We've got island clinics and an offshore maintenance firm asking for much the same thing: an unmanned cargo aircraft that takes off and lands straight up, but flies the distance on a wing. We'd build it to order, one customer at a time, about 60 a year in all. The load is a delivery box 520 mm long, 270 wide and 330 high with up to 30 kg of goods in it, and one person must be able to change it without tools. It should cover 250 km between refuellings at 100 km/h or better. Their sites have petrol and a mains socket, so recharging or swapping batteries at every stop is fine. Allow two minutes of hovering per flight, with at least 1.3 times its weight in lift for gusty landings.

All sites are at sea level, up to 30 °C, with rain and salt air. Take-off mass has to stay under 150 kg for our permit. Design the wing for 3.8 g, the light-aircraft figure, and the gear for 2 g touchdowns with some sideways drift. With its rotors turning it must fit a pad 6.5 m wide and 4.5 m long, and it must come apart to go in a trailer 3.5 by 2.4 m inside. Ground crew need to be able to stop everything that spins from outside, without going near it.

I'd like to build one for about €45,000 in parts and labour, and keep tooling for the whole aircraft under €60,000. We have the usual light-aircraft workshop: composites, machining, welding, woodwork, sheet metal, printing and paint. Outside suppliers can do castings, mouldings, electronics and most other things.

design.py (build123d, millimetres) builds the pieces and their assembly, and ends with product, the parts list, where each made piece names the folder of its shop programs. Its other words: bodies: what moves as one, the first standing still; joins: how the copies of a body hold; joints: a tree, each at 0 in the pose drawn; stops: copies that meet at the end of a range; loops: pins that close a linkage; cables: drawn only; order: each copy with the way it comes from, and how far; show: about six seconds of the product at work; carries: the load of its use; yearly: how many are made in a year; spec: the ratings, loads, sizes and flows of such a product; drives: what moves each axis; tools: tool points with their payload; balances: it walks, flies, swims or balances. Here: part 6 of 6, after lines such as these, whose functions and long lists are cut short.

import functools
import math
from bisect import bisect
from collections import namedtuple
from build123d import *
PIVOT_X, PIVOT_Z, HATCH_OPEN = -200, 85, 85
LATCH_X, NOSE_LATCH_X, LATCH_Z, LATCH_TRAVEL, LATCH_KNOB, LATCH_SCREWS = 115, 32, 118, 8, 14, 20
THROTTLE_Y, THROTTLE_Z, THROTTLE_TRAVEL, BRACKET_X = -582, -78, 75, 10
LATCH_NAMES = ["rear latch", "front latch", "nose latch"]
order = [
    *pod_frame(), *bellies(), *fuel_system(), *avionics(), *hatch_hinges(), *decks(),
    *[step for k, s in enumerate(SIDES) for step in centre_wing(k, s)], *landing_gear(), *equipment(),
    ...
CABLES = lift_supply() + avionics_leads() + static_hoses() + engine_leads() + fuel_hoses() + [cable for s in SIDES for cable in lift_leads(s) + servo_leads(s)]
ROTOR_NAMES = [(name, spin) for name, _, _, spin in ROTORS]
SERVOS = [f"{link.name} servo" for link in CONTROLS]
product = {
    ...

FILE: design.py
    # Rails
    #   89 V, 370 A in hover, 760 A for seconds: two 12S packs in series > 500 A fuse > contactor > four 150 A branch fuses; minus bar > current sensor > packs (50 mm2)
    #   28 V, 4 A in flight, 8 A peak: starter-generator > regulator > power board; the 6S backup battery feeds it when the engine stands, by a 10 A lead and plug of its own.
    #     Each source has a 10 A fuse and a diode, each wing a 4 A fuse for its aileron and ruddervator servos (1.6 A each at their peak), and the contactor's coil a 3 A fuse
    #   12 V, 3 A, from the power board: throttle servo, pump, ignition, rangefinder, air data unit, current sensor
    #   5 V, 1 A, from the power board: flight board (3.3 V on board), satellite receiver, radio
    # Drives. Each controller and each servo has a pulse line of its own from the flight board, so that one broken or shorted line costs one drive
    #   Each lift motor: its own 220 A controller under the mount, with three phase leads and the Hall lead plugged into its side; it has a 16 mm2 pair
    #     (93 A in hover, 190 A for seconds) and a pulse pair through boom socket and boom plug, and brakes the motor electrically
    #   Engine: sparked by the ignition box (two plug leads, pickup and head temperature lead), fed by the pump in the tank, whose valve shuts when it stops,
    #     throttled by its servo (three-core lead from the power board), and started by the regulator (three-core lead), which draws 50 A
    #     for seconds through a two-core lead of its own from the backup battery's fused start outlet; the start command comes on CAN,
    #     and counts only while the regulator's enable line, a core of its lead from the power board, is fed by the ignition circuit
    #   Aileron servos: seven-core trunk from the power board > boom socket > wing plug; driver and encoder are inside each servo
    #   Ruddervator servos: the same trunk > boom plug > tail plug > tail receptacle
    # Sensors
    #   Gyroscopes, accelerometers and barometer are on the flight board; receiver and radio have a serial port each there
    #   CAN, 500 kbit/s, is one line of 2.6 m inside the pod: ignition box (terminator) > power board > junction box > air data unit (terminator).
    #     Regulator, flight board, packs, current sensor and rangefinder hang on it by stubs under 0.4 m; no motor or servo depends on it
    #   Lift supply: each pack's monitor has an isolated CAN lead to the junction box, and reports cell voltages, charge and temperature; the current sensor reads the bus
    #     voltage by a fused lead from the branch block. The controller will not arm under 90% of charge or over 35 C, and lands at 30% or 55 C, long before the protection opens.
    #     Two minutes of hover warm a pack by 19 K; the air that enters under the nose cools it in cruise
    #   Airspeed: the pitot tube against two static ports. Fuel level: the pump's lead > power board > flight board
    # Stop circuit
    #   The arming plug lies in the contactor's coil, and the ignition switch in the feed of spark and pump; they stand on the left and the right of the nose,
    #   and are reached from ahead, outside the rotors' discs. Each circuit also has a switch on the power board that is on by itself, and stays on through a reset
    #   of the flight board, which opens it only by driving its line high, on a command by radio
    #   The stop receiver, fed with 28 V from the junction box, has a latching relay in each circuit as well. It opens both when the handheld stop is pressed,
    #   whatever the flight board does, and leaves them closed when the aircraft flies out of its range
    "cables": CABLES,
    "order": order,
    "show": [
        {"move": dict.fromkeys(LATCH_NAMES, LATCH_TRAVEL), "seconds": 0.2},
        {"move": {"hatch": HATCH_OPEN}, "seconds": 0.8},
        {"move": {"hatch": 0}, "seconds": 0.7},
        {"move": dict.fromkeys(LATCH_NAMES, 0), "seconds": 0.2},
        {"move": {name: spin * 1080 for name, spin in ROTOR_NAMES} | {"pusher": 360}, "seconds": 1.5, "steady": True},
        {"move": {name: spin * 1800 for name, spin in ROTOR_NAMES} | {"pusher": 1260, "throttle servo": THROTTLE_TRAVEL} | dict(zip(SERVOS, (20, -20, 25, 25))), "seconds": 1.2,
         "steady": True},
        {"move": {"pusher": 2340} | dict(zip(SERVOS, (-20, 20, -25, -25))), "seconds": 1.2, "steady": True},
        {"move": {"pusher": 2880, "throttle servo": 0} | dict.fromkeys(SERVOS, 0), "seconds": 0.7, "steady": True},
    ],
    "spec": {"grams": 79000 + 1200, "volts": 89, "watts": 30000},
}
